We keep getting asked by schools and after-school clubs for a small four-wheel car that pupils drive from an Android phone over Bluetooth. I want one in our catalogue, made by us, at about 500 a year. It's a middle-priced product: it has to feel solid, but a school buys six at a time. It lives indoors on lino, wood and short carpet, and goes back in a drawer that takes 270 x 270 x 100 mm. Keep it under 1.5 kg. It must turn on the spot between desks, do at least 0.5 m/s on a charged battery, and have 12 mm free under the body for cable covers and mat edges.

Count on an hour and a half of driving per charge at an average draw of 14 W. Schools have 18 to 24 V, 1 A adapters with a 5.5 x 2.1 mm barrel plug, so charge from those. The phone should work from 10 m away, and the car must stop within a second if the link drops. Children will hold a wheel to see what happens, and nothing may burn out. They'll also lean a hand on the top, say 200 N, and put the car down carelessly from 100 mm.

Wheels should go on with the 12 mm hexagon and M4 screw that hobby shops know. I want bright metallic blue ones that we can supply as spares for years, because toy ranges change every season. A teacher should be able to change a wheel or a battery with an ordinary screwdriver. How you make it and who supplies the parts is up to you.

---

**What turning on the spot costs**

The need to spin between desks settles the layout. Steered front wheels need a linkage and a servo, and still leave a turning circle. Two driven wheels and a castor would spin, but a small castor stops at a mat edge. I take four driven wheels on fixed axles and run the two sides at different speeds. The price is that every wheel scrubs sideways in a turn.

My first nominal mass is 1.2 kg. Adding up the pieces gives about 1.37 kg, so I work with that, or 3.4 N a wheel. With a 154 mm wheelbase and a 204 mm track, the driving share of the friction at each wheel is 77/128 = 0.60. At a friction coefficient of 1, a wheel needs 0.60 × 3.4 N × 0.0425 m = 0.087 N m.

One motor a side with a belt to the second wheel would need twice that, 0.17 N m, plus pulleys and axle bearings. A common 25 mm gearmotor gives 0.10 N m rated, so I use four of them, one to each wheel.

The motor is a 12 V type with 34:1 steel gears, 177 rpm free. The bridge and its shunt take about 1.8 V from an 11.1 V pack, which leaves 9.3 V: 177 × 9.3/12 = 137 rpm, or 0.61 m/s on an 85 mm wheel. Stalled, it gives 0.30 N m at 0.9 A.

**Getting the motor into the wheel**

The gearbox's bronze bush carries the wheel, so the overhang matters. I estimate up to 150 N a wheel in the 100 mm drop. With the gearbox kept inboard of the tyre, the tread's middle would stand at least 19 mm from its face, and the 4 mm shaft would see 150 × 16.5/6.3 = 390 N/mm² at the end of the bush. So the gearbox reaches 7 mm into the rim and the overhang is 10 mm: 150 × 7.5/6.3 = 180 N/mm².

The motor's mount must then fit inside the rim too. Separate brackets would mean four more parts and their screws. Instead a 26 mm tongue of the base runs out under each gearbox and turns up as an ear. The bush is the pilot and two M3 screws hold the face. The tongue's lower corners lie 22.5 mm from the axle, and the rim's inside is 25.2 mm in radius. A 65 mm wheel with the same tyre section would have no room for it, and would bring the end skirts down to under 6 mm from the floor.

The base is 1.9 mm 5052-H32 aluminium. A flat tongue would see 150 × 34.5/15.6 = 330 N/mm² where it leaves the body, and would bend. A bead 3.7 mm high under each axle brings that to about 100. The weak section is now the short flat strip between the bead's end and the ear: 150 × 17.8/15.6 = 170 N/mm², under the usual yield of 193 but over the 160 that 5052-H32 guarantees. The gearbox clears the crest by 0.3 mm and comes down on it in a knock.

At 500 a year a turret press suits the base: it punches the outline without a blanking die and forms the beads too, and a brake does the folds.

**The wheels**

Bought wheels would be cheaper to start with, but we have to supply spares for years. At 2,000 wheels a year I accept our own moulds. The rim is ABS, which plates well and takes a clear blue lacquer. It needs two slides for the tyre's seat. The tyre is natural rubber with 200 short spikes, filled with two foam rings and glued at its beads.

A brass coupling joins shaft to wheel. It has a set screw on the shaft's flat, the 12 mm hexagon, and an M4 thread for the centre screw.

**Power and heat**

1.5 h at 14 W is 21 Wh. Two 2.2 Ah lithium cells hold 16 Wh, which falls short; three in series hold 24 Wh. They sit in a bought holder with a protection board. A charger on the controller board takes the schools' adapters through a reverse diode.

There are two equal driver boards, one at each end between the motors' tails, where the motor leads are short. Each has an L298N with a channel of 2 A for each motor. Every channel returns through a 0.22 ohm shunt that the controller reads. Over 0.5 A for a second, it shuts that channel off for five. The winding is 12 V/1.3 A = 9.2 ohm, so a motor takes 0.5² × 9.2 = 2.3 W at most for long. A bridge at 2.5 W on its 22 K/W sink should reach about 90 °C at the junction. All four motors stalled draw 3.6 A from the pack, under the 5 A fuse.

**A steel cover over a radio**

A formed plastic cover would let the radio through, but needs a mould, vents cut afterwards and a stiff deck. I choose 0.76 mm steel, perforated with 3 mm holes at 6.3 mm pitch, about a fifth open, and folded. The folds lie on hole rows, where a quarter to a half of the metal is gone, so the sheet bends there.

Steel shields the aerial. I lay the radio flat with its aerial beside an open corner of the cover, over a 62 x 14 mm slot in the base. Half a wave at 2.44 GHz is 61.4 mm. An insulating sheet under the boards closes the slot.

A Z-shaped rib crosses the deck's middle. Under 200 N over a 131 mm span it sees 200 × 131/4/61 = 107 N/mm² even if the deck does no more than keep it from bending sideways, about a quarter of the 420 that the rib's own, stronger steel yields at. A foam strip under its foot holds the cells down.

The switch and the charging socket sit in a panel folded up from the base, behind a window in the left flap. No wire is fixed to the cover, so it lifts straight off.

**Cables, assembly and service**

Every lead to the controller or a driver ends there in a keyed plug, and no cable crosses a moving joint. The pack's lead and the drivers' supply leads have three-way plugs with the middle way empty, so they don't fit the two-way sockets of the motors, the switch or the charger.

Clinch nuts, standoffs and the insulating sheet go into the base first. Each motor is laid on its bead and pushed outward into its ear. Couplings follow, because the set screws are hidden once the wheels are on. Then come the holder, boards, socket, switch, radio, plugs and cells. The cover drops on, two tapered tabs find their slots, and four M3 screws go in from below. Wheels are last. A wheel comes off with one cross-head screw, and the cells are reached through the four below.

**Check against the brief**

- Drawer: met, 239 x 242 x 85 mm.
- Mass under 1.5 kg: met by the sum, about 1.37 kg, or 1.41 with the two extra ribs; weigh the first car.
- Free height 12 mm: met, 15.6 mm under the end skirts.
- Speed: met on a charged pack, 0.61 m/s running free at 11.1 V. At 0.5 m/s each motor still gives 0.30 × (1 − 0.5/0.61) = 0.054 N m, or 1.3 N at the tread, over a third of the wheel's load and far more than rolling takes. Near empty, at 9 V, it falls to about 0.47 m/s.
- Turning on the spot: met by calculation on flat, hard floors, 0.087 N m, or 0.088 with the extra ribs, against 0.10 rated. To be tested on carpet, where spikes may grip harder, and on uneven floors, where two wheels may carry most of the weight. With all of it they need 0.18 N m each, but 0.5 A gives only 0.5 × 0.30/0.9 = 0.17, so the limit would end the turn after a second. The limit, with its heat, or the gear ratio has to change.
- Run time: met by calculation with new cells, 24 Wh against 21. Cells that have lost an eighth of that have to be replaced.
- Charging from school adapters: designed for; charging, live plugging-in and standing drain to be tested.
- Range of 10 m: to be tested with the extra ribs in. The steel cover is the risk.
- Stop on lost link: 0.5 s by firmware, to be tested. That only cuts the motors; if the car then rolls for over 0.5 s, the firmware has to brake them through the bridges.
- Held wheel: covered by the current limit; temperatures to be tested.
- Hand on top: over the rib, the rib itself holds, 107 N/mm² against 420, but the deck's edges that carry its ends, at 100 N each, still have to be worked out. Missed on the fields beside it, which I estimate at 100 N. Each field needs a rib of its own, whose place and depth have to be worked out around the heat sinks, the leads and the radio's aerial; at the middle rib's size they add 20 g each.
- Drop of 100 mm: to be tested. The base yields at about 170 N a wheel against an estimated 150, but at only 140 if the sheet just makes its guaranteed yield. So the bead must run closer to the ear, or the sheet be thicker.
- Hexagon and M4 screw: met. Other hobby wheels fit only if their inside clears the motor's ear.
- Blue wheels, our own spares, ordinary screwdriver: met.
- Middle price: not costed; parts, moulds and labour have to be priced before release.

I accept some weak spots. A fall from a table or a child standing on the car will bend the base. The corners are open to dust and water. With no encoders the car may drift from a straight line. The radio is classic Bluetooth serial, so it serves Android phones only.

A bent base I can accept, but not crushed lithium cells, which may catch fire. The rib lies right over them. In the cover's steel, which yields at 140 N/mm² in its softest state, it would give way at 140 × 61 × 4/131 = 260 N, less than most pupils weigh. So the rib is of HC420LA steel, cut across the rolling direction, where it yields at 420 N/mm² or more. That carries 420 × 61 × 4/131 = 780 N, a pupil of 80 kg. The deck's edges, which hold the rib up, have to be tested at that load. The cells reach 17 mm behind the rib and 27 mm in front of it, and there a foot can still press the deck onto them. So the two extra ribs have to keep a pupil's 780 N off the cells too, not only a hand's 200 N; at the middle rib's size that takes the same steel.

I haven't put the two extra ribs, the stronger base or the changed current limit or gear ratio into the model that follows. The car isn't released until it has them.

design.py (build123d, millimetres) builds the pieces and their assembly, and ends with product, the parts list, where each made piece names the folder of its shop programs. Its other words: bodies: what moves as one, the first standing still; joins: how the copies of a body hold; joints: a tree, each at 0 in the pose drawn; rolls: how it runs on the floor; cables: drawn only; order: each copy with the way it comes from, and how far; show: about six seconds of the product at work; along: threaded on before the wire is fixed; yearly: how many are made in a year; spec: the ratings, loads, sizes and flows of such a product; drives: what moves each axis. Part 1 of 2:

FILE: design.py
"""Bluetooth four-wheel car: skid steered, one gearmotor to each wheel. +x is the front, +y the left side."""
from math import asin, degrees, pi, radians, sqrt, tan

from build123d import *


UP = (Align.CENTER, Align.CENTER, Align.MIN)
DOWN = (Align.CENTER, Align.CENTER, Align.MAX)
SIDES = (-1, 1)

# Axes
WHEELBASE, TRACK, AXLE_Z = 154, 204, 42.5
CORNERS = {"front left": (1, 1), "front right": (1, -1), "rear right": (-1, -1), "rear left": (-1, 1)}
WHEEL_ANGLE = {"front left": 176, "front right": -32, "rear right": 5, "rear left": 191}

# Tyre; z runs along the axle from the middle of the tread
TYRE_W, CROWN_R, SHOULDER_Z, BULGE_R, SEAM = 38, 40.3, 16.8, 33.6, 0.25
TYRE_WALL, BEAD_Z, BEAD_GRIP = 2, 10, 0.4  # the beads are stretched 1.5 % on their seat
SPIKES, SPIKE_ROWS, SPIKE_FIRST, SPIKE_STEP = 20, 5, 2.1, 3.15
SPIKE_ROOT_D, SPIKE_TIP_D, SPIKE_H = 2.8, 1.4, 2.25
FOAM_D, FOAM_T = 74, 10

# Rim; the same z, outward positive
RIM_D, RIM_W, FLANGE_T = 60, 34, 1.4
SEAT_D, SEAT_Z = 54.4, 13.4
RIM_STEPS = [(28.4, 1), (27, 2.1)]  # radius and depth of the steps in each flange
BARREL_R, BARREL_WAIST_R, RIM_BLEND = 25.5, 25.2, 0.3
HUB_R, HUB_Z, CONE_R, CONE_Z, DISC_T = 13, 11.2, 19.3, 8.7, 2
CONE_STEP, SPOKE_W, SPOKE_END_Z = 1, 9, 5
BOSS_D, BOSS_Z, RECESS_D, SCREW_SEAT_Z, WHEEL_HOLE_D = 13.6, 13.6, 9.6, 11, 4.3
SPOKES, RIB_T, RIB_R = 5, 1.1, 11.8
WINDOW_IN_R, WINDOW_OUT_R, WINDOW_CORNER_R = 19.8, 24.8, 1.8
HEX_AF, HEX_PLAY, HEX_DEPTH, HEX_WALL = 12, 0.3, 5, 1.5  # 12 mm model wheel hexagon
HEX_ROOT_R, HEX_FLOOR_R = 0.8, 0.5  # fillets where the socket's wall meets the disc, outside and inside
HEX_FLOOR_Z = SCREW_SEAT_Z - DISC_T

# Gearmotor 25GA-370; z runs along its shaft from the gearbox face
MOTOR_FACE_Y, GEARBOX_D, GEARBOX_L, CAN_D, CAN_L = 92, 25, 21, 24.4, 31
BUSH_D, BUSH_L, FACE_HOLES, SHAFT_D, SHAFT_FLAT, SHAFT_L = 7, 2.5, 17, 4, 3.5, 12.5
TAG_X, TAG_L, REAR_BOSS_D, SHAFT_INSIDE, FLAT_L, FACE_TAP_L = 8.5, 4, 6.4, 12, 8, 4
MOTOR_L = GEARBOX_L + CAN_L
MOTOR_REAR_Y = MOTOR_FACE_Y - MOTOR_L

# Coupling; z runs from its motor end
COUPLING_L, COUPLING_D, COUPLING_HEX_L, COUPLING_BORE_L, SET_SCREW_Z = 16, 11, 6, 9.8, 5
COUPLING_CHAMFER, SET_SCREW_L = 0.4, 4
HEX_END_D = HEX_AF - 2 * HEX_FLOOR_R  # the hexagon's end is chamfered clear of the socket's fillet
NOSE_D, NOSE_L = 9, 2.5  # the nose turns between the heads of the motor screws

# Base
BASE_TOP, BASE_W, BASE_DEPTH = 26, 147, 9.5
BASE_L, BASE_END_Y, BASE_T, BASE_BEND_R, RELIEF_W = 194, 66, 1.9, 1.9, 3
BASE_UNDER, BASE_FOLD_R = BASE_TOP - BASE_T, BASE_BEND_R + BASE_T
CLINCH_HOLE_D, M3_CLEAR_D, STANDOFF_L = 4.2, 3.4, 8
# A tongue runs out under each gearbox and turns up, inside the rim, as the ear that the gearbox's face is screwed to
EAR_W, PILOT_D, EAR_Z = 26, 7.2, AXLE_Z - BASE_UNDER
AXLE_BEAD_W, AXLE_BEAD_L, AXLE_BEAD_H, AXLE_BEAD_R = 8, 161, 3.7, 3
# The switch and the charging socket sit in a panel that is folded up behind a window in the left flap; its top edge props the deck
PANEL_Y, PANEL_W, PANEL_GAP, SWITCH_X, SWITCH_HOLE, JACK_X, JACK_HOLE_D = 58.5, 52, 0.2, -12, (19.2, 12.9), 12.5, 8.2
# A slot in the floor, half a wave long at 2.44 GHz, runs under the radio and its aerial; the insulating sheet closes it
RADIO_SLOT, RADIO_SLOT_AT = (62, 14), (33, 38)

# Cover; in the flat its folds and cut edges lie on rows and columns of the perforation
COVER_T = 0.76
SIDE_BEND_R, SIDE_K, END_BEND_R, END_K = 1.7, 0.43, COVER_T, 0.38
PERF_D, PERF_PITCH, PERF_ROW = 3, 6.3, 5.45
PERF_COL = PERF_PITCH / 2
DECK_COLS, DECK_ROWS, FLAP_COLS, FLAP_ROWS, SKIRT_COLS = 31, 12, 17, 6, 14
RELIEF_L = 4.8  # the last hole of each flap's fold is a slot
END_FOLD, SKIRT_EDGE, FLAP_END = DECK_COLS * PERF_COL, (DECK_COLS + SKIRT_COLS) * PERF_COL, FLAP_COLS * PERF_COL
SIDE_FOLD, LIP_FOLD, LIP_EDGE = (n * PERF_ROW for n in (DECK_ROWS, DECK_ROWS + FLAP_ROWS, DECK_ROWS + FLAP_ROWS + 1))
SIDE_HALF, END_HALF = (pi / 4 * (r + k * COVER_T) for r, k in ((SIDE_BEND_R, SIDE_K), (END_BEND_R, END_K)))  # half a fold, in the flat
FOLD_R = SIDE_BEND_R + COVER_T
DECK_X, DECK_Y = END_FOLD - END_HALF, SIDE_FOLD - SIDE_HALF
FLAP_STRAIGHT = LIP_FOLD - SIDE_FOLD - 2 * SIDE_HALF
DECK_TOP = BASE_TOP + FLAP_STRAIGHT + 2 * FOLD_R
SKIRT_INSIDE = DECK_X + END_BEND_R
PORT_COLS, PORT_ROWS = 16, 3  # window in the middle of the left flap
PORT_W, PORT_H, PORT_ROW = PORT_COLS * PERF_COL, PORT_ROWS * PERF_ROW, (SIDE_FOLD + LIP_FOLD) / 2
PORT_Z, PANEL_TOP = (BASE_TOP + DECK_TOP) / 2, DECK_TOP - COVER_T - PANEL_GAP

# Cover bracket: two feet for the screws, and between them a tapered tab that finds its slot in the base
BRACKET_T, BRACKET_W, BRACKET_LEG, BRACKET_FOOT, BRACKET_HOLE_X, BRACKET_HOLE_Y = 1.21, 54, 13, 11.5, 7, 20.5
TAB_X, TAB_W, TAB_L, TAB_LEAD, TAB_TAPER, TAB_RELIEF_X = 8.5, 22, 6.5, 4, 2.5, 5.5
TAB_SLOT, TAB_PLAY = (3, TAB_W + 0.6), 0.6

DECK_RIB_Y, DECK_RIB_TOP, DECK_RIB_H, DECK_RIB_FOOT = (-63.5, 54), 11, 9, 10
CELL_STRIP = (8, 54, 6)  # squeezed to 4.3

# Battery
HOLDER_Y, HOLDER_L, HOLDER_W, HOLDER_FLOOR, HOLDER_END_T, HOLDER_END_H = -33, 77, 60, 2, 2, 17
HOLDER_SCREW_X, HOLDER_EAR_W, HOLDER_LIP_L, HOLDER_LIP_H, LUG_H = 43, 8, 20, 3.4, 2
CELL_D, CELL_L, BAY_D, CELL_PITCH = 18.4, 65, 18.8, 19.6  # 18650 cell and its bay
CELL_Z = HOLDER_FLOOR + CELL_D / 2
GUARD_L, GUARD_H, GUARD_T, GUARD_Z, TAPE_T = 50, 15, 1, BASE_TOP + 2, 1  # protection board
GUARD_Y = HOLDER_Y + HOLDER_W / 2 + TAPE_T
LUGS = {"B-": (-1, -CELL_PITCH), "B1": (1, -CELL_PITCH / 2), "B2": (-1, CELL_PITCH / 2), "B+": (1, CELL_PITCH)}

# Boards
BOARD_T, BOARD_HOLE_D, BOARD_CORNER_R = 1.6, 3.2, 2
BOARD_Z = BASE_UNDER + STANDOFF_L
DRIVER_X, DRIVER_SIZE, DRIVER_HOLE_X, DRIVER_HOLE_Y = 61.5, (43, 56), (-18.5, 2), 24.5
CONTROL_Y, CONTROL_SIZE, CONTROL_HOLES = 29.5, (76, 52), (68, 44)
SINK_X, SINK_W, SINK_DEPTH, SINK_H, SINK_SPINE = 8.5, 23, 13, 23, 5
FIN_T, FIN_Y, SINK_PIN_Y, SINK_PIN_D, SINK_PIN_L, SINK_HOLE_D = 1.4, (2.7, 6.75, 10.8), 8, 1.3, 2.8, 1.5
CHIP_HOLE_Z, CHIP_TAB_T, CHIP_ROWS, CHIP_PITCH = 17.8, 1.6, (9.58, 4.5), 1.27  # Multiwatt-15
RADIO_AT, RADIO_L, RADIO_W, RADIO_SOCKET_H, RADIO_Z, RADIO_PAD_X = (22, 13.5), 37, 16, 8.5, 11, 9
RADIO_PITCH, RADIO_PINS = 2.54, ("STATE", "RXD", "TXD", "GND", "VCC", "EN")  # HC-05 carrier, chips up and aerial to +x: from +y to -y
SHEET_T, SHEET_MARGIN, SHEET_HOLE_D = 0.5, 4.5, 5  # insulating sheet
# JST sockets, after the number of ways: pitch, length beyond the pins, width, offset of the body from the pins, height, height with the plug
JST_XH, JST_VH = (2.5, 4.9, 5.75, -0.5, 7, 9.8), (3.96, 5.3, 7.4, -1, 9.7, 16.5)
JST = {"XH2": (2, *JST_XH), "XH3": (3, *JST_XH), "XH8": (8, *JST_XH), "VH2": (2, *JST_VH), "VH3": (3, *JST_VH)}
JST_WALL, JST_FLOOR, JST_KEY, POWER_PIN_HOLE_D = 0.8, 2, 1.2, 1.7
# Reference: kind, x, y and angle on the board. The pack's lead and the drivers' supply leads have three-way plugs with the middle way empty:
# they fit no socket of a motor, the switch or the charger, and a two-way plug that is forced onto them meets one pole only
DRIVER_SOCKETS = {"J1": ("XH3", -17.5, -11, 90), "J2": ("XH8", -17.5, 7, 90),
                  "J3": ("XH2", -7.5, 17.5, 180), "J4": ("XH2", -7.5, -17.5, 0)}
CONTROL_SOCKETS = {"J1": ("VH3", -13.5, -20, 0), "J2": ("XH3", -33, 12, 270), "J3": ("XH3", 24.6, -21, 0), "J4": ("XH8", -33, -6.5, 270),
                   "J5": ("XH8", 33, -6.5, 90), "J6": ("VH2", -15, -5, 0), "J7": ("XH2", JACK_X, 2, 0)}
DRIVER_SIGNALS = ("IN4", "ENB", "IN3", "IN2", "ENA", "IN1", "SENSE_A", "SENSE_B")  # the eight-way lead, from pin 1

# ISO 7045 head diameter and height
PAN_HEAD = {3: (5.6, 2.4), 4: (8, 3.1)}


def grid(size):
    return [(sx * size[0] / 2, sy * size[1] / 2) for sx in SIDES for sy in SIDES]


HOLDER_NUTS = [(k * HOLDER_SCREW_X, HOLDER_Y) for k in SIDES]
DRIVER_HOLES = [(x, k * DRIVER_HOLE_Y) for x in DRIVER_HOLE_X for k in SIDES]
SINK_PINS = [(SINK_X + SINK_SPINE / 2, k * SINK_PIN_Y) for k in SIDES]
STANDOFFS = [(x, CONTROL_Y + y) for x, y in grid(CONTROL_HOLES)] + [(k * (DRIVER_X + x), y) for k in SIDES for x, y in DRIVER_HOLES]
COVER_SCREWS = grid((2 * (SKIRT_INSIDE - BRACKET_HOLE_X), 2 * BRACKET_HOLE_Y))
TAB_SLOTS = [(k * (SKIRT_INSIDE - TAB_X - BRACKET_T - TAB_PLAY + TAB_SLOT[0] / 2), 0) for k in SIDES]
BASE_HOLES = HOLDER_NUTS + STANDOFFS + COVER_SCREWS


# ---------------------------------------------------------------- wheel

def crown(z, inset=0):
    """Radius of the ball-shaped tread at z, or of a surface that lies inset under it."""
    return sqrt((CROWN_R - inset) ** 2 - z ** 2)


def make_spike():
    tip = SPIKE_TIP_D / 2
    with BuildPart() as spike:
        with BuildSketch(Plane.XZ):
            with BuildLine():
                Polyline((0, SPIKE_H), (0, -0.3), (SPIKE_ROOT_D / 2 + 0.1, -0.3), (tip, SPIKE_H - 0.4))
                TangentArc((0, SPIKE_H), (tip, SPIKE_H - 0.4), tangent=(1, 0))
            make_face()
        revolve(axis=Axis.Z)
    return spike.part


def make_tyre():
    seat, flange, side = SEAT_D / 2, RIM_D / 2, TYRE_W / 2
    inner_z = SHOULDER_Z - 1.6
    knee = (flange + TYRE_WALL, RIM_W / 2 - 1.4)
    spike = make_spike()
    with BuildPart() as tyre:
        with BuildSketch(Plane.XZ):
            with BuildLine():
                # Centre seam, tread, shoulder and sidewall
                Line((CROWN_R - SEAM, 0), (crown(SEAM), SEAM))
                ThreePointArc((crown(SEAM), SEAM), (crown(SHOULDER_Z / 2), SHOULDER_Z / 2), (crown(SHOULDER_Z), SHOULDER_Z))
                ThreePointArc((crown(SHOULDER_Z), SHOULDER_Z), (BULGE_R + 1.9, side - 0.6), (BULGE_R, side))
                ThreePointArc((BULGE_R, side), (BULGE_R - 2, side - 0.6), (flange, RIM_W / 2))
                # Bead, behind the rim's flange
                Polyline((flange, RIM_W / 2), (flange, RIM_W / 2 - FLANGE_T), (seat, SEAT_Z), (seat - BEAD_GRIP, SEAT_Z - BEAD_GRIP),
                         (seat - BEAD_GRIP, BEAD_Z), (seat + TYRE_WALL, BEAD_Z), knee)
                ThreePointArc(knee, (BULGE_R, side - TYRE_WALL - 0.4), (crown(inner_z, TYRE_WALL), inner_z))
                ThreePointArc((crown(inner_z, TYRE_WALL), inner_z), (crown(inner_z / 2, TYRE_WALL), inner_z / 2), (CROWN_R - TYRE_WALL, 0))
                mirror(about=Plane.XZ)
            make_face()
        revolve(axis=Axis.Z)
        # Ten staggered rows of spikes, square to the tread
        spots = []
        for row in range(-SPIKE_ROWS, SPIKE_ROWS):
            z = SPIKE_FIRST + row * SPIKE_STEP if row >= 0 else -SPIKE_FIRST + (row + 1) * SPIKE_STEP
            lean = degrees(asin(z / CROWN_R))
            spots += [Rot(0, 0, (k + row % 2 / 2 + 0.25) * 360 / SPIKES) * Pos(crown(z), 0, z) * Rot(0, 90 - lean, 0) for k in range(SPIKES)]
        with Locations(*spots):
            add(spike)
    return tyre.part


def make_foam_ring():
    with BuildPart() as ring:
        with BuildSketch():
            Circle(FOAM_D / 2)
            Circle(SEAT_D / 2, mode=Mode.SUBTRACT)
        extrude(amount=FOAM_T)
    return ring.part


def rim_flange(way):
    """The stepped flange on one side, from the barrel's inside round to the bead seat."""
    face = RIM_W / 2
    (r1, d1), (r2, d2) = RIM_STEPS
    points = [(BARREL_R, face - d2 - 0.3), (BARREL_R + 0.3, face - d2), (r2 - 0.2, face - d2), (r2 + 0.1, face - d1), (r1 - 0.2, face - d1),
              (r1 + 0.1, face), (RIM_D / 2, face), (RIM_D / 2, face - FLANGE_T), (SEAT_D / 2, SEAT_Z)]
    return [(r, way * z) for r, z in points]


def make_rim():
    with BuildPart() as rim:
        with BuildSketch(Plane.XZ) as section:
            with BuildLine():
                # Screw boss, hub face, cone, spokes, barrel and the disc's back
                Polyline((WHEEL_HOLE_D / 2, HEX_FLOOR_Z), (WHEEL_HOLE_D / 2, SCREW_SEAT_Z), (RECESS_D / 2 - 0.1, SCREW_SEAT_Z),
                         (RECESS_D / 2, BOSS_Z - 0.3), (RECESS_D / 2 + 0.3, BOSS_Z), (BOSS_D / 2 - 0.4, BOSS_Z), (BOSS_D / 2 - 0.1, BOSS_Z - 0.3),
                         (BOSS_D / 2, HUB_Z), (HUB_R, HUB_Z), (CONE_R, CONE_Z), (CONE_R + 0.3, CONE_Z - CONE_STEP), (BARREL_WAIST_R, SPOKE_END_Z),
                         *rim_flange(1), *reversed(rim_flange(-1)), (BARREL_WAIST_R, SPOKE_END_Z - DISC_T - 0.2),
                         (CONE_R - 0.9, CONE_Z - CONE_STEP - 1.6), (CONE_R - 1.3, CONE_Z - 1.6), (HUB_R - 0.6, HEX_FLOOR_Z), close=True)
            make_face()
            fillet(section.vertices().filter_by(lambda v: abs(v.X - BARREL_WAIST_R) < 0.01), RIM_BLEND)
        revolve(axis=Axis.Z)
        # Hexagon socket, with a lead-in
        with BuildSketch(Plane.XY.offset(HEX_FLOOR_Z)):
            RegularPolygon(HEX_AF / 2 + HEX_WALL + 0.1, 6, major_radius=False)
        extrude(amount=-HEX_DEPTH, taper=1)
        with BuildSketch(Plane.XY.offset(HEX_FLOOR_Z)):
            RegularPolygon((HEX_AF + HEX_PLAY) / 2 - 0.04, 6, major_radius=False)
        with BuildSketch(Plane.XY.offset(HEX_FLOOR_Z - HEX_DEPTH + 0.4)):
            RegularPolygon((HEX_AF + HEX_PLAY) / 2 + 0.01, 6, major_radius=False)
        with BuildSketch(Plane.XY.offset(HEX_FLOOR_Z - HEX_DEPTH)):
            RegularPolygon((HEX_AF + HEX_PLAY) / 2 + 0.4, 6, major_radius=False)
        loft(ruled=True, mode=Mode.SUBTRACT)
        # The wall's root is rounded on the disc's back and on the socket's floor
        level = lambda: rim.faces().filter_by(Plane.XY).filter_by(lambda f: abs(f.center().Z - HEX_FLOOR_Z) < 0.01).sort_by(SortBy.AREA)
        fillet(level()[-1].inner_wires().edges(), HEX_ROOT_R)
        fillet(level()[0].outer_wire().edges(), HEX_FLOOR_R)
        # A rib from the boss toward each spoke
        for k in range(SPOKES):
            with BuildSketch(Plane.XZ.rotated((0, 0, k * 360 / SPOKES))):
                Polygon((BOSS_D / 2 - 0.6, HUB_Z - 0.2), (RIB_R + 0.4, HUB_Z - 0.2), (BOSS_D / 2 - 0.6, BOSS_Z - 0.1), align=None)
            extrude(amount=RIB_T / 2, both=True)
        # Windows between the spokes
        with BuildSketch() as windows:
            Circle(WINDOW_OUT_R)
            Circle(WINDOW_IN_R, mode=Mode.SUBTRACT)
            with PolarLocations(WINDOW_OUT_R, SPOKES):
                Rectangle(WINDOW_OUT_R, SPOKE_W, mode=Mode.SUBTRACT)
            fillet(windows.vertices(), WINDOW_CORNER_R)
        extrude(amount=CONE_Z, mode=Mode.SUBTRACT)
    return rim.part


def make_coupling():
    """Reamed 4 mm for the motor's shaft, tapped M4 beyond it for the wheel screw."""
    round_l, r, nose, c = COUPLING_L - COUPLING_HEX_L, COUPLING_D / 2, NOSE_D / 2, COUPLING_CHAMFER
    corner = HEX_AF / sqrt(3) + 0.1
    with BuildPart() as coupling:
        with BuildSketch():
            RegularPolygon(HEX_AF / 2, 6, major_radius=False)
        extrude(amount=COUPLING_L)
        with BuildSketch(Plane.XZ):
            Polygon((SHAFT_D / 2 + c, 0), (nose - c, 0), (nose, c), (nose, NOSE_L), (r - c, NOSE_L), (r, NOSE_L + c), (r, round_l),
                    (corner, round_l), (corner, COUPLING_L - (corner - HEX_END_D / 2)),
                    (HEX_END_D / 2, COUPLING_L), (SHAFT_D / 2 + c, COUPLING_L), (SHAFT_D / 2, COUPLING_L - c), (SHAFT_D / 2, c), align=None)
        revolve(axis=Axis.Z, mode=Mode.INTERSECT)
        with Locations(Pos(0, 0, SET_SCREW_Z) * Rot(-90, 0, 0)):
            Cylinder(1.5, COUPLING_D, align=UP, mode=Mode.SUBTRACT)
    return coupling.part


# ---------------------------------------------------------------- gearmotor

def make_gearmotor():
    """Gearbox with its bronze bush, can, rear bearing boss and two solder tags."""
    box, can, bore = GEARBOX_D / 2, CAN_D / 2, SHAFT_D / 2 + 0.01
    with BuildPart() as case:
        with BuildSketch(Plane.XZ):
            Polygon((bore, BUSH_L), (BUSH_D / 2 - 0.4, BUSH_L), (BUSH_D / 2, BUSH_L - 0.4), (BUSH_D / 2, 0), (box - 0.4, 0), (box, -0.4), (box, -GEARBOX_L + 0.3),
                    (box - 0.3, -GEARBOX_L), (can - 0.8, -GEARBOX_L), (can, -GEARBOX_L - 0.8), (can, -MOTOR_L + 0.4), (can - 0.4, -MOTOR_L),
                    (REAR_BOSS_D / 2, -MOTOR_L), (REAR_BOSS_D / 2, -MOTOR_L - 2), (0, -MOTOR_L - 2), (0, -SHAFT_INSIDE - 0.1), (bore, -SHAFT_INSIDE - 0.1), align=None)
        revolve(axis=Axis.Z)
        with GridLocations(FACE_HOLES, 1, 2, 1):
            Cylinder(1.5, FACE_TAP_L, align=DOWN, mode=Mode.SUBTRACT)
        with GridLocations(2 * TAG_X, 1, 2, 1), Locations((0, 0, -MOTOR_L)):
            Box(0.5, 2.8, TAG_L, align=DOWN)
    return case.part


def make_shaft():
    """The gearmotor's output, with its flat and its retaining ring."""
    with BuildPart() as shaft:
        with Locations((0, 0, -SHAFT_INSIDE)):
            Cylinder(SHAFT_D / 2 - 0.01, SHAFT_INSIDE + SHAFT_L, align=UP)
        chamfer(shaft.edges().sort_by(Axis.Z)[-1], 0.3)
        with Locations((0, 0, BUSH_L + 0.05)):
            Cylinder(BUSH_D / 2 - 0.5, 0.3, align=UP)
        with Locations((0, SHAFT_FLAT, SHAFT_L)):
            Box(SHAFT_D, SHAFT_D, FLAT_L, align=DOWN, mode=Mode.SUBTRACT)
    return shaft.part


# ---------------------------------------------------------------- body

def perforations(x0, x1, y0, y1):
    """Centres of the holes that lie within a window of the cover's flat."""
    cols, rows = DECK_COLS + SKIRT_COLS, DECK_ROWS + FLAP_ROWS + 1
    spots = [(i * PERF_COL, j * PERF_ROW) for i in range(-cols, cols + 1) for j in range(-rows, rows + 1) if (i + j) % 2]
    return [(x, y) for x, y in spots if x0 - 0.01 < x < x1 + 0.01 and y0 - 0.01 < y < y1 + 0.01]


def panel(outline):
    """One flat field of the cover, as it lies in the flat, with its holes and reliefs."""
    xs, ys = zip(*outline)
    spots = perforations(min(xs) - PERF_D / 2, max(xs) + PERF_D / 2, min(ys), max(ys))
    inner = [(x, y) for x, y in spots if min(x - min(xs), max(xs) - x, y - min(ys), max(ys) - y) > PERF_D / 2]
    with BuildSketch() as field:
        Polygon(*outline, align=None)
        with Locations(*[p for p in spots if p not in inner]):
            Circle(PERF_D / 2, mode=Mode.SUBTRACT)
        with Locations(*grid((2 * FLAP_END, 2 * SIDE_FOLD))):
            SlotOverall(RELIEF_L, PERF_D, rotation=90, mode=Mode.SUBTRACT)
    return Face(field.face().outer_wire(), [Wire.make_circle(PERF_D / 2, Plane((x, y, 0))) for x, y in inner])


def box_outline(x0, x1, y0, y1):
    return [(x0, y0), (x1, y0), (x1, y1), (x0, y1)]


def make_fold(radius, half_fold, half_length, holes):
    """A quarter turn of the sheet about x, from +z to +y, with a row of holes bent over it."""
    spread = PERF_D / 2 / half_fold
    with BuildPart() as hole:
        for reach in (radius / 2, radius + 2 * COVER_T):
            with BuildSketch(Plane.XY.offset(reach)):
                Ellipse(PERF_D / 2, reach * spread)
        loft(ruled=True)
    with BuildPart() as fold:
        with BuildSketch(Plane.XZ):
            with Locations((0, radius + COVER_T / 2)):
                Rectangle(2 * half_length, COVER_T)
        revolve(axis=-Axis.X, revolution_arc=90)
        with Locations(*[Pos(x, 0, 0) * Rot(-45, 0, 0) for x in holes]):
            add(hole.part, mode=Mode.SUBTRACT)
    return fold.part


def make_cover():
    """The deck's underside is z = 0."""
    r, t = SIDE_BEND_R, COVER_T
    quarter = [(DECK_X, SIDE_FOLD), (FLAP_END, SIDE_FOLD), (FLAP_END, DECK_Y)]
    half = quarter + [(-x, y) for x, y in reversed(quarter)]
    deck = panel(half + [(-x, -y) for x, y in half])
    skirt = panel(box_outline(END_FOLD + END_HALF, SKIRT_EDGE, -SIDE_FOLD, SIDE_FOLD))
    flap = panel(box_outline(-FLAP_END, FLAP_END, SIDE_FOLD + SIDE_HALF, LIP_FOLD - SIDE_HALF))
    lip = panel(box_outline(-FLAP_END, FLAP_END, LIP_FOLD + SIDE_HALF, LIP_EDGE))
    along = [x for x, _ in perforations(-FLAP_END, FLAP_END, SIDE_FOLD, SIDE_FOLD)]
    across = [y for _, y in perforations(END_FOLD, END_FOLD, -SIDE_FOLD, SIDE_FOLD)]
    end_fold = make_fold(END_BEND_R, END_HALF, SIDE_FOLD, across)
    side_fold, lip_fold = make_fold(r, SIDE_HALF, FLAP_END - PERF_D / 2, along[1:-1]), make_fold(r, SIDE_HALF, FLAP_END, along)
    flap_foot = -r - FLAP_STRAIGHT
    with BuildPart() as walls:
        extrude(Pos(SKIRT_INSIDE, 0, -END_BEND_R) * Rot(0, 90, 0) * Pos(-END_FOLD - END_HALF, 0, 0) * skirt, amount=t, dir=(1, 0, 0))
        extrude(Pos(0, DECK_Y + r, -r) * Rot(-90, 0, 0) * Pos(0, -SIDE_FOLD - SIDE_HALF, 0) * flap, amount=t, dir=(0, 1, 0))
        extrude(Pos(0, DECK_Y + r + FOLD_R - LIP_FOLD - SIDE_HALF, flap_foot - FOLD_R) * lip, amount=t, dir=(0, 0, 1))
        add([Pos(DECK_X, 0, -END_BEND_R) * Rot(0, 0, -90) * end_fold, Pos(0, DECK_Y, -r) * side_fold,
             Pos(0, DECK_Y + r + FOLD_R, flap_foot) * Rot(180, 0, 0) * lip_fold])
    with BuildPart() as cover:
        extrude(deck, amount=t, dir=(0, 0, 1))
        with PolarLocations(0, 2):
            add(walls.part)
        with Locations((0, DECK_Y + r + t / 2, PORT_Z - DECK_TOP + t)):
            Box(PORT_W, 2 * t, PORT_H, mode=Mode.SUBTRACT)
    return cover.part


def make_cover_bracket():
    """The heel of the angle is the origin."""
    t, leg, foot, fold = BRACKET_T, BRACKET_LEG, BRACKET_FOOT, TAB_X - BRACKET_T
    with BuildPart() as bracket:
        with BuildSketch(Plane.XZ) as section:
            Polygon((0, 0), (0, leg), (-t, leg), (-t, t), (-foot, t), (-foot, 0), align=None)
            fillet(section.vertices().sort_by_distance((0, 0, 0))[0], 2 * t)
            fillet(section.vertices().sort_by_distance((-t, t, 0))[0], t)
        extrude(amount=BRACKET_W / 2, both=True)
        with BuildSketch():
            with Locations((-fold - foot / 2, 0)):
                Rectangle(foot, TAB_W + RELIEF_W)
            with Locations(*[(-TAB_RELIEF_X - foot / 2, k * (TAB_W + RELIEF_W) / 2) for k in SIDES]):
                SlotOverall(foot, RELIEF_W)
            with Locations(*[(-BRACKET_HOLE_X, k * BRACKET_HOLE_Y) for k in SIDES]):
                Circle(CLINCH_HOLE_D / 2)
        extrude(amount=t, mode=Mode.SUBTRACT)
        with Locations(Pos(-fold, 0, t) * Rot(0, 0, -90) * Rot(180, 0, 0)):
            add(make_flange(TAB_W, t + TAB_L, t, t))
        chamfer(bracket.edges().filter_by(Axis.X).group_by(Axis.Z)[0], TAB_TAPER, TAB_LEAD, reference=bracket.faces().sort_by(Axis.Z)[0])
    return bracket.part


def make_deck_rib():
    """Its top is z = 0, and the middle of its foot x = 0.."""
    t, web, low = COVER_T, -DECK_RIB_FOOT / 2, -DECK_RIB_H
    top_end = web + t - DECK_RIB_TOP
    with BuildPart() as rib:
        with BuildSketch(Plane.XZ.offset(-DECK_RIB_Y[1])) as section:
            Polygon((top_end, 0), (top_end, -t), (web, -t), (web, low), (-web, low), (-web, low + t), (web + t, low + t), (web + t, 0), align=None)
            for x, z, radius in ((web + t, 0, 2 * t), (web, -t, t), (web, low, 2 * t), (web + t, low + t, t)):
                fillet(section.vertices().sort_by_distance((x, z, 0))[0], radius)
        extrude(amount=DECK_RIB_Y[1] - DECK_RIB_Y[0])
    return rib.part


def make_cell_strip():
    with BuildPart() as strip:
        Box(*CELL_STRIP, align=DOWN)
    return strip.part


def make_flange(width, height, t=BASE_T, radius=BASE_BEND_R):
    """A square fold, upward, of sheet that lies on z = 0 and ends at y = 0."""
    outer = radius + t
    with BuildPart() as flange:
        with BuildSketch(Plane.YZ):
            with BuildLine():
                RadiusArc((0, 0), (outer, outer), -outer)
                Polyline((outer, outer), (outer, height), (radius, height), (radius, outer))
                RadiusArc((radius, outer), (0, t), radius)
                Line((0, t), (0, 0))
            make_face()
        extrude(amount=width / 2, both=True)
    return flange.part


def make_ear():
    """The gearbox's bush is its pilot."""
    with BuildPart() as ear:
        add(make_flange(EAR_W, EAR_Z))
        face = Plane.XZ.offset(-BASE_FOLD_R)
        with BuildSketch(face):
            with Locations((0, EAR_Z)):
                Circle(EAR_W / 2)
        extrude(amount=BASE_T)
        with BuildSketch(face):
            with Locations((0, EAR_Z)):
                Circle(PILOT_D / 2)
                with GridLocations(FACE_HOLES, 1, 2, 1):
                    Circle(M3_CLEAR_D / 2)
        extrude(amount=BASE_T, mode=Mode.SUBTRACT)
    return ear.part


def make_switch_panel():
    with BuildPart() as wall:
        add(make_flange(PANEL_W, PANEL_TOP - BASE_UNDER))
        with BuildSketch(Plane.XZ.offset(-BASE_FOLD_R)):
            with Locations((SWITCH_X, PORT_Z - BASE_UNDER)):
                Rectangle(*SWITCH_HOLE)
            with Locations((JACK_X, PORT_Z - BASE_UNDER)):
                Circle(JACK_HOLE_D / 2)
        extrude(amount=BASE_T, mode=Mode.SUBTRACT)
    return wall.part


def make_axle_bead():
    """The form of the bead's upper side, with its walls at 45 degrees."""
    with BuildPart() as bead:
        for z, spread in ((0, AXLE_BEAD_H), (AXLE_BEAD_H, 0)):
            with BuildSketch(Plane.XY.offset(z)):
                RectangleRounded(AXLE_BEAD_W + 2 * spread, AXLE_BEAD_L + 2 * spread, AXLE_BEAD_R + spread)
        loft(ruled=True)
    return bead.part


# Where the folds of the base begin, and where its side flanges end
SIDE_START, EAR_START, PANEL_START = BASE_W / 2 - BASE_FOLD_R, MOTOR_FACE_Y - BASE_BEND_R, PANEL_Y - BASE_FOLD_R
FLANGE_X, PANEL_NOTCH_X, PANEL_RELIEF_Y = (WHEELBASE - EAR_W) / 2 - RELIEF_W, PANEL_W / 2 + RELIEF_W, PANEL_START - RELIEF_W
LEFT_FLANGES = [(k * (FLANGE_X + PANEL_NOTCH_X) / 2, FLANGE_X - PANEL_NOTCH_X) for k in SIDES]


def make_base():
    """A floor with side flanges folded down, and four ears and the switch panel folded up; its underside is z = 0."""
    t, cut, axles = BASE_T, BASE_W / 2, [(k * WHEELBASE / 2, 0) for k in SIDES]
    outward = (Align.CENTER, Align.MIN)
    ear, bead = make_ear(), make_axle_bead()
    with BuildPart() as base:
        with BuildSketch():
            Rectangle(BASE_L, 2 * EAR_START)
            # Corners, the gaps between the tongues, and the reliefs beside the flanges and the panel
            with GridLocations(WHEELBASE + EAR_W + cut, 2 * BASE_END_Y + cut, 2, 2):
                RectangleRounded(cut, cut, RELIEF_W / 2, mode=Mode.SUBTRACT)
            with GridLocations(1, 2 * SIDE_START + cut, 1, 2):
                Rectangle(WHEELBASE - EAR_W, cut, mode=Mode.SUBTRACT)
            with GridLocations(2 * FLANGE_X + RELIEF_W, 2 * BASE_END_Y + cut, 2, 2):
                SlotOverall(cut, RELIEF_W, rotation=90, mode=Mode.SUBTRACT)
            with Locations((0, PANEL_START)):
                Rectangle(2 * PANEL_NOTCH_X, cut, align=outward, mode=Mode.SUBTRACT)
            with Locations(*[(k * (PANEL_W + RELIEF_W) / 2, PANEL_RELIEF_Y + cut / 2) for k in SIDES]):
                SlotOverall(cut, RELIEF_W, rotation=90, mode=Mode.SUBTRACT)
            with Locations(*BASE_HOLES):
                Circle(CLINCH_HOLE_D / 2, mode=Mode.SUBTRACT)
            with Locations(*TAB_SLOTS):
                Rectangle(*TAB_SLOT, mode=Mode.SUBTRACT)
            with Locations(RADIO_SLOT_AT):
                SlotOverall(*RADIO_SLOT, mode=Mode.SUBTRACT)
        extrude(amount=t)
        with Locations(*axles):
            with Locations((0, 0, t)):
                add(bead)
            add(bead, mode=Mode.SUBTRACT)
            with PolarLocations(0, 2), Locations((0, EAR_START)):
                add(ear)
        with Locations((0, PANEL_START)):
            add(make_switch_panel())
        with Locations(Pos(0, -SIDE_START, t) * Rot(180, 0, 0)):
            add(make_flange(2 * FLANGE_X, BASE_DEPTH))
        for x, length in LEFT_FLANGES:
            with Locations(Pos(x, SIDE_START, t) * Rot(0, 180, 0)):
                add(make_flange(length, BASE_DEPTH))
    return base.part


def sheet_outline():
    inner, outer, wing = DRIVER_X + DRIVER_HOLE_X[0] - SHEET_MARGIN, DRIVER_X + DRIVER_HOLE_X[1] + SHEET_MARGIN, DRIVER_HOLE_Y + SHEET_MARGIN
    far, near = CONTROL_Y + CONTROL_HOLES[1] / 2 + SHEET_MARGIN, GUARD_Y + SHEET_MARGIN
    half = [(inner, near), (inner, -wing), (outer, -wing), (outer, far), (PANEL_NOTCH_X, far), (PANEL_NOTCH_X, PANEL_RELIEF_Y)]
    return half + [(-x, y) for x, y in reversed(half)]


def make_insulating_sheet():
    with BuildPart() as sheet:
        with BuildSketch() as shape:
            Polygon(*sheet_outline(), align=None)
            fillet(shape.vertices(), 2)
            with Locations(*STANDOFFS):
                Circle(SHEET_HOLE_D / 2, mode=Mode.SUBTRACT)
        extrude(amount=SHEET_T)
    return sheet.part


# ---------------------------------------------------------------- boards

def make_controller_board():
    with BuildPart() as board:
        with BuildSketch():
            RectangleRounded(*CONTROL_SIZE, BOARD_CORNER_R)
            with Locations(*grid(CONTROL_HOLES)):
                Circle(BOARD_HOLE_D / 2, mode=Mode.SUBTRACT)
            with Locations(*[Pos(x, y) * Rot(0, 0, angle) * Pos(way, 0) for kind, x, y, angle in CONTROL_SOCKETS.values() if "VH" in kind for way in ways(kind)]):
                Circle(POWER_PIN_HOLE_D / 2, mode=Mode.SUBTRACT)
        extrude(amount=BOARD_T)
    return board.part


def make_driver_board():
    with BuildPart() as board:
        with BuildSketch():
            RectangleRounded(*DRIVER_SIZE, BOARD_CORNER_R)
            with Locations(*DRIVER_HOLES):
                Circle(BOARD_HOLE_D / 2, mode=Mode.SUBTRACT)
            with Locations(*SINK_PINS):
                Circle(SINK_HOLE_D / 2, mode=Mode.SUBTRACT)
        extrude(amount=BOARD_T)
    return board.part


def make_heat_sink():
    """The chip's face is x = 0."""
    with BuildPart() as sink:
        with BuildSketch() as section:
            Rectangle(SINK_SPINE, SINK_W, align=(Align.MIN, Align.CENTER))
            with Locations(*[(0, k * y) for y in FIN_Y for k in SIDES]):
                Rectangle(SINK_DEPTH, FIN_T, align=(Align.MIN, Align.CENTER))
            fillet(section.vertices(), 0.5)
        extrude(amount=SINK_H)
        with Locations(Pos(0, 0, CHIP_HOLE_Z) * Rot(0, 90, 0)):
            Cylinder(1.5, SINK_SPINE, align=UP, mode=Mode.SUBTRACT)
        with Locations(*[(x - SINK_X, y, 0) for x, y in SINK_PINS]):
            Cylinder(SINK_PIN_D / 2, SINK_PIN_L, align=DOWN)
    return sink.part


def make_bridge_chip():
    """L298N in its Multiwatt-15 case; the back of its tab is x = 0."""
    corner = (Align.MAX, Align.CENTER, Align.MIN)
    with BuildPart() as chip:
        with Locations((0, 0, 3.1)):
            Box(CHIP_TAB_T, 20, 17.5, align=corner)
            Box(5, 20, 10.7, align=corner)
        with Locations(Pos(0, 0, CHIP_HOLE_Z) * Rot(0, 90, 0)):
            Cylinder(1.875, 2 * CHIP_TAB_T, mode=Mode.SUBTRACT)
        with Locations(*[(-CHIP_ROWS[k % 2], (k - 7) * CHIP_PITCH, 0) for k in range(15)]):
            Box(0.5, 0.7, 3.6, align=UP)
        with Locations(*[(-CHIP_ROWS[1], (k - 7) * CHIP_PITCH, 3.1) for k in range(0, 15, 2)]):
            Box(CHIP_ROWS[0] - CHIP_ROWS[1], 0.7, 0.5, align=corner)
    return chip.part


def ways(kind):
    count, pitch = JST[kind][:2]
    return [(k - (count - 1) / 2) * pitch for k in range(count)]


def make_socket(kind):
    count, pitch, beyond, width, shift, height, _ = JST[kind]
    length = (count - 1) * pitch + beyond
    with BuildPart() as socket:
        with Locations((0, shift, 0)):
            Box(length, width, height, align=UP)
        with Locations((0, shift, JST_FLOOR)):
            Box(length - 2 * JST_WALL, width - 2 * JST_WALL, height, align=UP, mode=Mode.SUBTRACT)
        with Locations((0, shift + width / 2, JST_FLOOR + 1)):
            Box(JST_KEY + 0.2, 2 * JST_WALL, height, align=UP, mode=Mode.SUBTRACT)
        with Locations(*[(x, 0, JST_FLOOR) for x in ways(kind)]):
            Cylinder(0.4, height - JST_FLOOR - 1, align=UP)
    return socket.part


def make_plug(kind):
    """Its contacts grip the socket's pins; the rib on one side keys it."""
    count, pitch, beyond, width, shift, height, mated = JST[kind]
    length = (count - 1) * pitch + beyond
    with BuildPart() as plug:
        with Locations((0, shift, JST_FLOOR)):
            Box(length - 2 * JST_WALL, width - 2 * JST_WALL, mated - JST_FLOOR, align=UP)
        with Locations((0, shift, mated)):
            Box(length, width - 2 * JST_WALL, 1, align=DOWN)
        with Locations((0, shift + width / 2 - JST_WALL, JST_FLOOR + 1.5)):
            Box(JST_KEY, 2 * JST_WALL, height - JST_FLOOR, align=UP)
        with Locations(*[(x, 0, JST_FLOOR) for x in ways(kind)]):
            Cylinder(0.39, height - JST_FLOOR, align=UP, mode=Mode.SUBTRACT)
    return plug.part


def make_radio_socket():
    with BuildPart() as socket:
        Box(RADIO_PITCH, len(RADIO_PINS) * RADIO_PITCH, RADIO_SOCKET_H, align=UP)
        with Locations((0, 0, RADIO_SOCKET_H)):
            with GridLocations(1, RADIO_PITCH, 1, len(RADIO_PINS)):
                Cylinder(0.39, 6.5, align=DOWN, mode=Mode.SUBTRACT)
    return socket.part


def make_radio_header():
    """Straight pins, soldered under the carrier so that it lies flat over its socket."""
    with BuildPart() as header:
        Box(RADIO_PITCH, len(RADIO_PINS) * RADIO_PITCH, RADIO_Z - RADIO_SOCKET_H, align=DOWN)
        with GridLocations(1, RADIO_PITCH, 1, len(RADIO_PINS)):
            Cylinder(0.4, RADIO_Z - RADIO_SOCKET_H + 6, align=DOWN)
    return header.part


def make_radio():
    """HC-05 on its carrier; the header's middle is the origin, the aerial points to +x, and the key button lies at the EN end."""
    start = (Align.MIN, Align.CENTER, Align.MIN)
    with BuildPart() as radio:
        with Locations((-1.5, 0, 0)):
            Box(RADIO_L, RADIO_W, BOARD_T, align=start)
        with Locations((RADIO_L - 28.5, 0, BOARD_T)):
            Box(27, 12.7, 0.8, align=start)
        with Locations((14, 0, BOARD_T + 0.8), (23, 0, BOARD_T + 0.8)):
            Box(7, 7, 1, align=UP)
        with Locations((5, -5.5, BOARD_T)):
            Box(4, 3, 2, align=UP)
    return radio.part


def make_radio_pad():
    with BuildPart() as pad:
        Box(8, 10, RADIO_Z, align=UP)
    return pad.part


# ---------------------------------------------------------------- supply

def make_holder():
    end = HOLDER_L / 2 - HOLDER_END_T / 2
    rows = [k * CELL_PITCH for k in (-1, 0, 1)]
    with BuildPart() as holder:
        Box(HOLDER_L, HOLDER_W, CELL_Z, align=UP)
        Box(HOLDER_LIP_L, HOLDER_W, CELL_Z + HOLDER_LIP_H, align=UP)
        with Locations((-end, 0, 0), (end, 0, 0)):
            Box(HOLDER_END_T, HOLDER_W, HOLDER_END_H, align=UP)
        with Locations(*[Pos(0, y, HOLDER_FLOOR + BAY_D / 2) * Rot(0, 90, 0) for y in rows]):
            Cylinder(BAY_D / 2, HOLDER_L - 2 * HOLDER_END_T, mode=Mode.SUBTRACT)
        # Contacts and solder lugs
        with Locations(*[Pos(k * CELL_L / 2, y, CELL_Z) * Rot(0, 90 * k, 0) for y in rows for k in SIDES]):
            Cone(2.5, 4, end - CELL_L / 2, align=UP)
        with Locations(*[(k * end, y, HOLDER_END_H) for k, y in LUGS.values()]):
            Box(0.5, 3, LUG_H, align=UP)
        # An ear at each end keeps the screws away from the cells
        with BuildSketch():
            SlotCenterToCenter(2 * HOLDER_SCREW_X, HOLDER_EAR_W)
            with GridLocations(2 * HOLDER_SCREW_X, 1, 2, 1):
                Circle(M3_CLEAR_D / 2, mode=Mode.SUBTRACT)
        extrude(amount=HOLDER_FLOOR)
    return holder.part


def make_cell():
    with BuildPart() as cell:
        Cylinder(CELL_D / 2, CELL_L - 1.2, align=UP)
        chamfer(cell.edges().filter_by(GeomType.CIRCLE), 0.45)
        Cylinder(3.3, CELL_L, align=UP)
    return cell.part


def make_protection_board():
    """It stands on edge, with its back at y = 0."""
    back = (Align.CENTER, Align.MIN, Align.MIN)
    with BuildPart() as guard:
        Box(GUARD_L, GUARD_T, GUARD_H, align=back)
        with Locations(*[(x, GUARD_T, 2) for x in (-18, -11, 11, 18)]):
            Box(5, 1.7, 6, align=back)
        with Locations((0, GUARD_T, 4)):
            Box(6, 1.2, 4.5, align=back)
    return guard.part


def make_foam_tape():
    with BuildPart() as tape:
        Box(GUARD_L - 4, TAPE_T, 8, align=(Align.CENTER, Align.MIN, Align.MIN))
    return tape.part


def make_switch():
    with BuildPart() as switch:
        Box(21, 15, 2, align=UP)
        Box(19, 12.7, 11, align=DOWN)
        with BuildSketch(Plane.XZ):
            Polygon((-8.3, 2), (8.3, 2), (8.3, 5.1), (0, 3.1), (-8.3, 3.1), align=None)
        extrude(amount=5, both=True)
        # Snap arms that spring out behind the panel
        with BuildSketch(Plane.XZ):
            for k in SIDES:
                Polygon(*[(k * x, z) for x, z in ((9.4, -7), (10.1, -BASE_T - 0.05), (9.4, -BASE_T - 0.05))][::k], align=None)
        extrude(amount=2, both=True)
        with Locations((-3.5, 0, -11), (3.5, 0, -11)):
            Box(0.8, 4.8, 6.1, align=DOWN)
    return switch.part


def make_jack():
    with BuildPart() as jack:
        Cylinder(5, 2, align=UP)
        Cylinder(4, 8, align=DOWN)
        Cylinder(3.25, 13, align=DOWN)
        with Locations((0, 0, 2)):
            Cylinder(2.85, 9.5, align=DOWN, mode=Mode.SUBTRACT)
        Cylinder(1, 8, align=DOWN)
    return jack.part


# ---------------------------------------------------------------- fasteners

def make_pan_screw(d, length):
    """ISO 7045, cross recess."""
    head, high = PAN_HEAD[d]
    r, tip = head / 2, 0.12 * d
    with BuildPart() as screw:
        with BuildSketch(Plane.XZ):
            with BuildLine():
                Polyline((0, high), (0, -length), (d / 2 - tip, -length), (d / 2, tip - length), (d / 2, 0), (r, 0), (r, 0.45 * high))
                TangentArc((0, high), (r, 0.45 * high), tangent=(1, 0))
            make_face()
        revolve(axis=Axis.Z)
        for plane in (Plane.XZ, Plane.YZ):
            with BuildSketch(plane):
                Polygon((-0.15 * d, 0.25 * high), (0.15 * d, 0.25 * high), (0.6 * d, high), (-0.6 * d, high), align=None)
            extrude(amount=0.11 * d, both=True, mode=Mode.SUBTRACT)
    return screw.part


def make_set_screw():
    """ISO 4026, M3."""
    with BuildPart() as screw:
        Cylinder(1.5, SET_SCREW_L, align=DOWN)
        chamfer(screw.edges().sort_by(Axis.Z)[0], 0.36)
        with BuildSketch():
            RegularPolygon(0.75, 6, major_radius=False)
        extrude(amount=-1.6, mode=Mode.SUBTRACT)
    return screw.part


def make_clinch_nut():
    with BuildPart() as nut:
        Cylinder(3.15, 1.5, align=UP)
        Cylinder(CLINCH_HOLE_D / 2, 0.9, align=DOWN)
        Cylinder(1.5, 4, mode=Mode.SUBTRACT)
    return nut.part


def make_standoff():
    with BuildPart() as standoff:
        Cylinder(CLINCH_HOLE_D / 2, STANDOFF_L, align=UP)
        Cylinder(1.5, STANDOFF_L, align=UP, mode=Mode.SUBTRACT)
    return standoff.part


def make_jack_nut():
    with BuildPart() as nut:
        with BuildSketch():
            RegularPolygon(6.5, 6, major_radius=False)
            Circle(4, mode=Mode.SUBTRACT)
        extrude(amount=4)
    return nut.part


# ---------------------------------------------------------------- places

FLIP = Rot(180, 0, 0)
MOTORS = [Pos(sx * WHEELBASE / 2, sy * MOTOR_FACE_Y, AXLE_Z) * Rot(-90 * sy, 0, 0) for sx, sy in CORNERS.values()]
WHEELS = [Pos(sx * WHEELBASE / 2, sy * TRACK / 2, AXLE_Z) * Rot(-90 * sy, 0, 0) for sx, sy in CORNERS.values()]
TURNS = [Rot(0, 0, WHEEL_ANGLE[name]) for name in CORNERS]
HUBS = [wheel * turn for wheel, turn in zip(WHEELS, TURNS)]
COUPLINGS = [hub * Pos(0, 0, HEX_FLOOR_Z - COUPLING_L) for hub in HUBS]
ENDS = [Rot(0, 0, 0), Rot(0, 0, 180)]
DRIVERS = [end * Pos(DRIVER_X, 0, BOARD_Z) for end in ENDS]
CONTROLLER = Pos(0, CONTROL_Y, BOARD_Z)
RADIO = CONTROLLER * Pos(*RADIO_AT, BOARD_T)
SWITCH, JACK = (Pos(x, PANEL_Y, PORT_Z) * Rot(-90, 0, 0) for x in (SWITCH_X, JACK_X))
DECK_UNDER = Pos(0, 0, DECK_TOP - COVER_T)
BOARDS = {"Controller board-1": (CONTROLLER, CONTROL_SOCKETS), "Driver board-1": (DRIVERS[0], DRIVER_SOCKETS), "Driver board-2": (DRIVERS[1], DRIVER_SOCKETS)}
SOCKETS = {(board, ref): (kind, place * Pos(x, y, BOARD_T) * Rot(0, 0, angle))
           for board, (place, table) in BOARDS.items() for ref, (kind, x, y, angle) in table.items()}

SOCKET_NAMES = {"XH2": "Two-way", "XH3": "Three-way", "XH8": "Eight-way", "VH2": "Power", "VH3": "Three-way power"}


def sockets(kind):
    return [(board, place) for (board, _), (its_kind, place) in SOCKETS.items() if its_kind == kind]


if __name__ == "__main__":
    tyre, foam_ring, rim, coupling = make_tyre(), make_foam_ring(), make_rim(), make_coupling()
    gearmotor, shaft = make_gearmotor(), make_shaft()
    bracket, driver, sink, chip, cell = make_cover_bracket(), make_driver_board(), make_heat_sink(), make_bridge_chip(), make_cell()
    clinch_nut, standoff, set_screw = make_clinch_nut(), make_standoff(), make_set_screw()
    wheel_screw, motor_screw, screw = make_pan_screw(4, 8), make_pan_screw(3, 5), make_pan_screw(3, 6)
    socket, plug = {kind: make_socket(kind) for kind in JST}, {kind: make_plug(kind) for kind in JST}
    assembly = Compound(children=[
        Pos(0, 0, BASE_UNDER) * make_base(),  # Base-1
        DECK_UNDER * make_cover(),  # Cover-1
        DECK_UNDER * make_deck_rib(),  # Deck rib-1
        DECK_UNDER * Pos(0, HOLDER_Y, -DECK_RIB_H) * make_cell_strip(),  # Foam strip-1
        *[end * Pos(SKIRT_INSIDE, 0, BASE_TOP) * bracket for end in ENDS],  # Cover bracket
        *[Pos(x, y, BASE_UNDER) * FLIP * clinch_nut for x, y in HOLDER_NUTS],  # Base nut
        *[Pos(x, y, BASE_TOP + BRACKET_T) * clinch_nut for x, y in COVER_SCREWS],  # Cover nut
        *[Pos(x, y, BASE_UNDER) * FLIP * screw for x, y in COVER_SCREWS],  # Cover screw
        *[Pos(x, y, BASE_UNDER) * standoff for x, y in STANDOFFS],  # Standoff
        Pos(0, 0, BASE_TOP) * make_insulating_sheet(),  # Insulating sheet-1
        *[place * gearmotor for place in MOTORS],  # Gearmotor
        *[place * turn * shaft for place, turn in zip(MOTORS, TURNS)],  # Gearmotor shaft
        *[place * Pos(k * FACE_HOLES / 2, 0, BASE_T) * motor_screw for place in MOTORS for k in SIDES],  # Motor screw
        *[place * coupling for place in COUPLINGS],  # Coupling
        *[place * Pos(0, SHAFT_FLAT - SHAFT_D / 2 + SET_SCREW_L, SET_SCREW_Z) * Rot(-90, 0, 0) * set_screw for place in COUPLINGS],  # Set screw
        *[hub * rim for hub in HUBS],  # Rim
        *[wheel * Rot(0, 0, 90 / SPIKES) * tyre for wheel in WHEELS],  # Tyre
        *[wheel * Pos(0, 0, z) * foam_ring for wheel in WHEELS for z in (-FOAM_T, 0)],  # Foam ring
        *[hub * Pos(0, 0, SCREW_SEAT_Z) * wheel_screw for hub in HUBS],  # Wheel screw
        CONTROLLER * make_controller_board(),  # Controller board-1
        *[place * driver for place in DRIVERS],  # Driver board
        *[Pos(x, y, BOARD_Z + BOARD_T) * screw for x, y in STANDOFFS],  # Board screw
        *[place * Pos(SINK_X, 0, BOARD_T) * sink for place in DRIVERS],  # Heat sink
        *[place * Pos(SINK_X, 0, BOARD_T) * chip for place in DRIVERS],  # Bridge chip
        *[place * Pos(SINK_X - CHIP_TAB_T, 0, BOARD_T + CHIP_HOLE_Z) * Rot(0, -90, 0) * screw for place in DRIVERS],  # Chip screw
        *[place * socket["XH2"] for _, place in sockets("XH2")],  # Two-way socket
        *[place * plug["XH2"] for _, place in sockets("XH2")],  # Two-way plug
        *[place * socket["XH3"] for _, place in sockets("XH3")],  # Three-way socket
        *[place * plug["XH3"] for _, place in sockets("XH3")],  # Three-way plug
        *[place * socket["XH8"] for _, place in sockets("XH8")],  # Eight-way socket
        *[place * plug["XH8"] for _, place in sockets("XH8")],  # Eight-way plug
        *[place * socket["VH2"] for _, place in sockets("VH2")],  # Power socket
        *[place * plug["VH2"] for _, place in sockets("VH2")],  # Power plug
        *[place * socket["VH3"] for _, place in sockets("VH3")],  # Three-way power socket
        *[place * plug["VH3"] for _, place in sockets("VH3")],  # Three-way power plug
        RADIO * make_radio_socket(),  # Radio socket-1
        RADIO * Pos(0, 0, RADIO_Z) * make_radio_header(),  # Radio header-1
        RADIO * Pos(0, 0, RADIO_Z) * make_radio(),  # Bluetooth module-1
        RADIO * Pos(RADIO_PAD_X, 0, 0) * make_radio_pad(),  # Radio pad-1
        Pos(0, HOLDER_Y, BASE_TOP) * make_holder(),  # Cell holder-1
        *[Pos(x, y, BASE_TOP + HOLDER_FLOOR) * screw for x, y in HOLDER_NUTS],  # Holder screw
        *[Pos(0, HOLDER_Y + k * CELL_PITCH, BASE_TOP + CELL_Z) * Rot(0, 90 if k else -90, 0) * Pos(0, 0, -CELL_L / 2) * cell for k in (-1, 0, 1)],  # Cell
        Pos(0, GUARD_Y - TAPE_T, GUARD_Z) * make_foam_tape(),  # Foam tape-1
        Pos(0, GUARD_Y, GUARD_Z) * make_protection_board(),  # Protection board-1
        SWITCH * make_switch(),  # Power switch-1
        JACK * make_jack(),  # Charging socket-1
        JACK * Pos(0, 0, -BASE_T) * FLIP * make_jack_nut(),  # Socket nut-1
    ])


# ---------------------------------------------------------------- harness

def lead(corners, d, colour):
    """A wire along straight runs, with bends of a little over three diameters' radius."""
    corners = [Vector(p) for p in corners]
    runs = [(b - a).normalized() for a, b in zip(corners, corners[1:])]
    through = [(corners[0], runs[0])]
    for corner, before, after in zip(corners[1:], runs, runs[1:]):
        back = 3.4 * d * tan(radians(before.get_angle(after)) / 2)
        through += [(corner - before * back, before), (corner + after * back, after)]
    through.append((corners[-1], runs[-1]))
    return {"d": d, "finish": colour + " plastic", "through": [["chassis", [round(v, 2) for v in p], [round(v, 3) for v in way]] for p, way in through]}


def arch(start, end, top, d, colour):
    return lead([start, (start.X, start.Y, top), (end.X, end.Y, top), end], d, colour)


def from_panel(tag, pin, top, d, colour):
    """Straight back from a tag behind the panel, up, and over to its plug."""
    y = tag.Y - 3.5 * d
    return lead([tag, (tag.X, y, tag.Z), (tag.X, y, top), (pin.X, pin.Y, top), pin], d, colour)


def pins(board, ref):
    """Where the wires leave a plug; of three ways, the outer two are wired."""
    kind, place = SOCKETS[board, ref]
    wired = ways(kind)[::2] if JST[kind][0] == 3 else ways(kind)
    return [(place * Pos(x, 0, JST[kind][-1])).position for x in wired]


def harness():
    main, poles, wires = "Controller board-1", ("red", "black"), []
    low, middle, high, highest = (BASE_TOP + z for z in (22.5, 25.5, 27.5, 30))
    # Each motor, from its channel over to the tags on its end cap
    for sx, sy in CORNERS.values():
        plug_pins = pins("Driver board-1" if sx > 0 else "Driver board-2", "J3" if sx == sy else "J4")
        for k, pin, colour in zip(SIDES, sorted(plug_pins, key=lambda p: abs(p.X)), poles):
            x, y = sx * (WHEELBASE / 2 + k * TAG_X), sy * (MOTOR_REAR_Y - TAG_L)
            top, turn = AXLE_Z + 11 + k, y - sy * 6
            wires.append(lead([pin, (pin.X, pin.Y, top), (x, turn, top), (x, turn, AXLE_Z), (x, y, AXLE_Z)], 1.3, colour))
    # Power, signals and current sense between the controller and each driver
    colours = ("brown", "orange", "yellow", "green", "blue", "white", "grey", "purple")
    for driver_board, power, signals in (("Driver board-1", "J3", "J5"), ("Driver board-2", "J2", "J4")):
        wires += [arch(a, b, low, 1.3, c) for a, b, c in zip(pins(main, power), pins(driver_board, "J1"), poles)]
        wires += [arch(a, b, low - n % 2, 1, c) for n, (a, b, c) in enumerate(zip(pins(main, signals), pins(driver_board, "J2"), colours))]
    # The holder's ends and taps to the protection board, and on to the controller
    pad_y, pad_z = GUARD_Y + GUARD_T / 2, GUARD_Z + GUARD_H
    for (k, y), colour in zip(LUGS.values(), ("black", "blue", "yellow", "red")):
        x, top, pad_x = k * (HOLDER_L - HOLDER_END_T) / 2, high if y < 0 else middle, k * (GUARD_L / 2 - (4 if y < 0 else 1))
        wires.append(lead([(x, HOLDER_Y + y, BASE_TOP + HOLDER_END_H + LUG_H), (x, HOLDER_Y + y, top), (x, pad_y, top), (pad_x, pad_y, top), (pad_x, pad_y, pad_z)], 1.6, colour))
    wires += [arch(Vector(p.X, pad_y, pad_z), p, highest, 1.6, c) for p, c in zip(pins(main, "J1"), poles)]
    # Switch and charging socket
    wires += [from_panel((SWITCH * Pos(3.5 * k, 0, -17.1)).position, p, highest, 1.6, "red") for k, p in zip(SIDES, pins(main, "J6"))]
    wires += [from_panel((JACK * Pos(2 * k, 0, -13)).position, p, high, 1.3, c) for k, p, c in zip(SIDES, pins(main, "J7"), poles)]
    return wires


def copies(name, count, first=1):
    return [f"{name}-{n}" for n in range(first, first + count)]


def put(names, way, travel):
    return {"put": names, "from": list(way), "travel": travel}


ABOVE, BELOW = (0, 0, 1), (0, 0, -1)
NUMBERED = [(n, name, sx, sy) for n, (name, (sx, sy)) in enumerate(CORNERS.items(), 1)]
SOCKET_COPIES = [(board, f"{SOCKET_NAMES[kind]} socket-{n}", f"{SOCKET_NAMES[kind]} plug-{n}") for kind in JST for n, (board, _) in enumerate(sockets(kind), 1)]
GEARMOTOR = "DC gear motor 25GA-370, 12 V 177 rpm, 1.3 A at stall, 34:1 steel spur gears, bronze bushes"
# 177 rpm and 0.43 N m at 12 V; the pack less the drop in bridge and shunt gives 9.3 V running free and 8.4 V stalled
WHEEL_RPM, RATED_NM, STALL_NM = 137, 0.1, 0.3

product = {
    "name": "Bluetooth controlled four-wheel car",
    "yearly": 500,
    "pieces": {
        "Base": {"folder": "base", "material": "aluminium 5052-H32", "finish": "black paint"},
        "Cover": {"folder": "cover", "material": "steel DC01", "finish": "#26262b paint"},
        "Cover bracket": {"folder": "cover_bracket", "material": "steel DC01", "finish": "#26262b paint"},
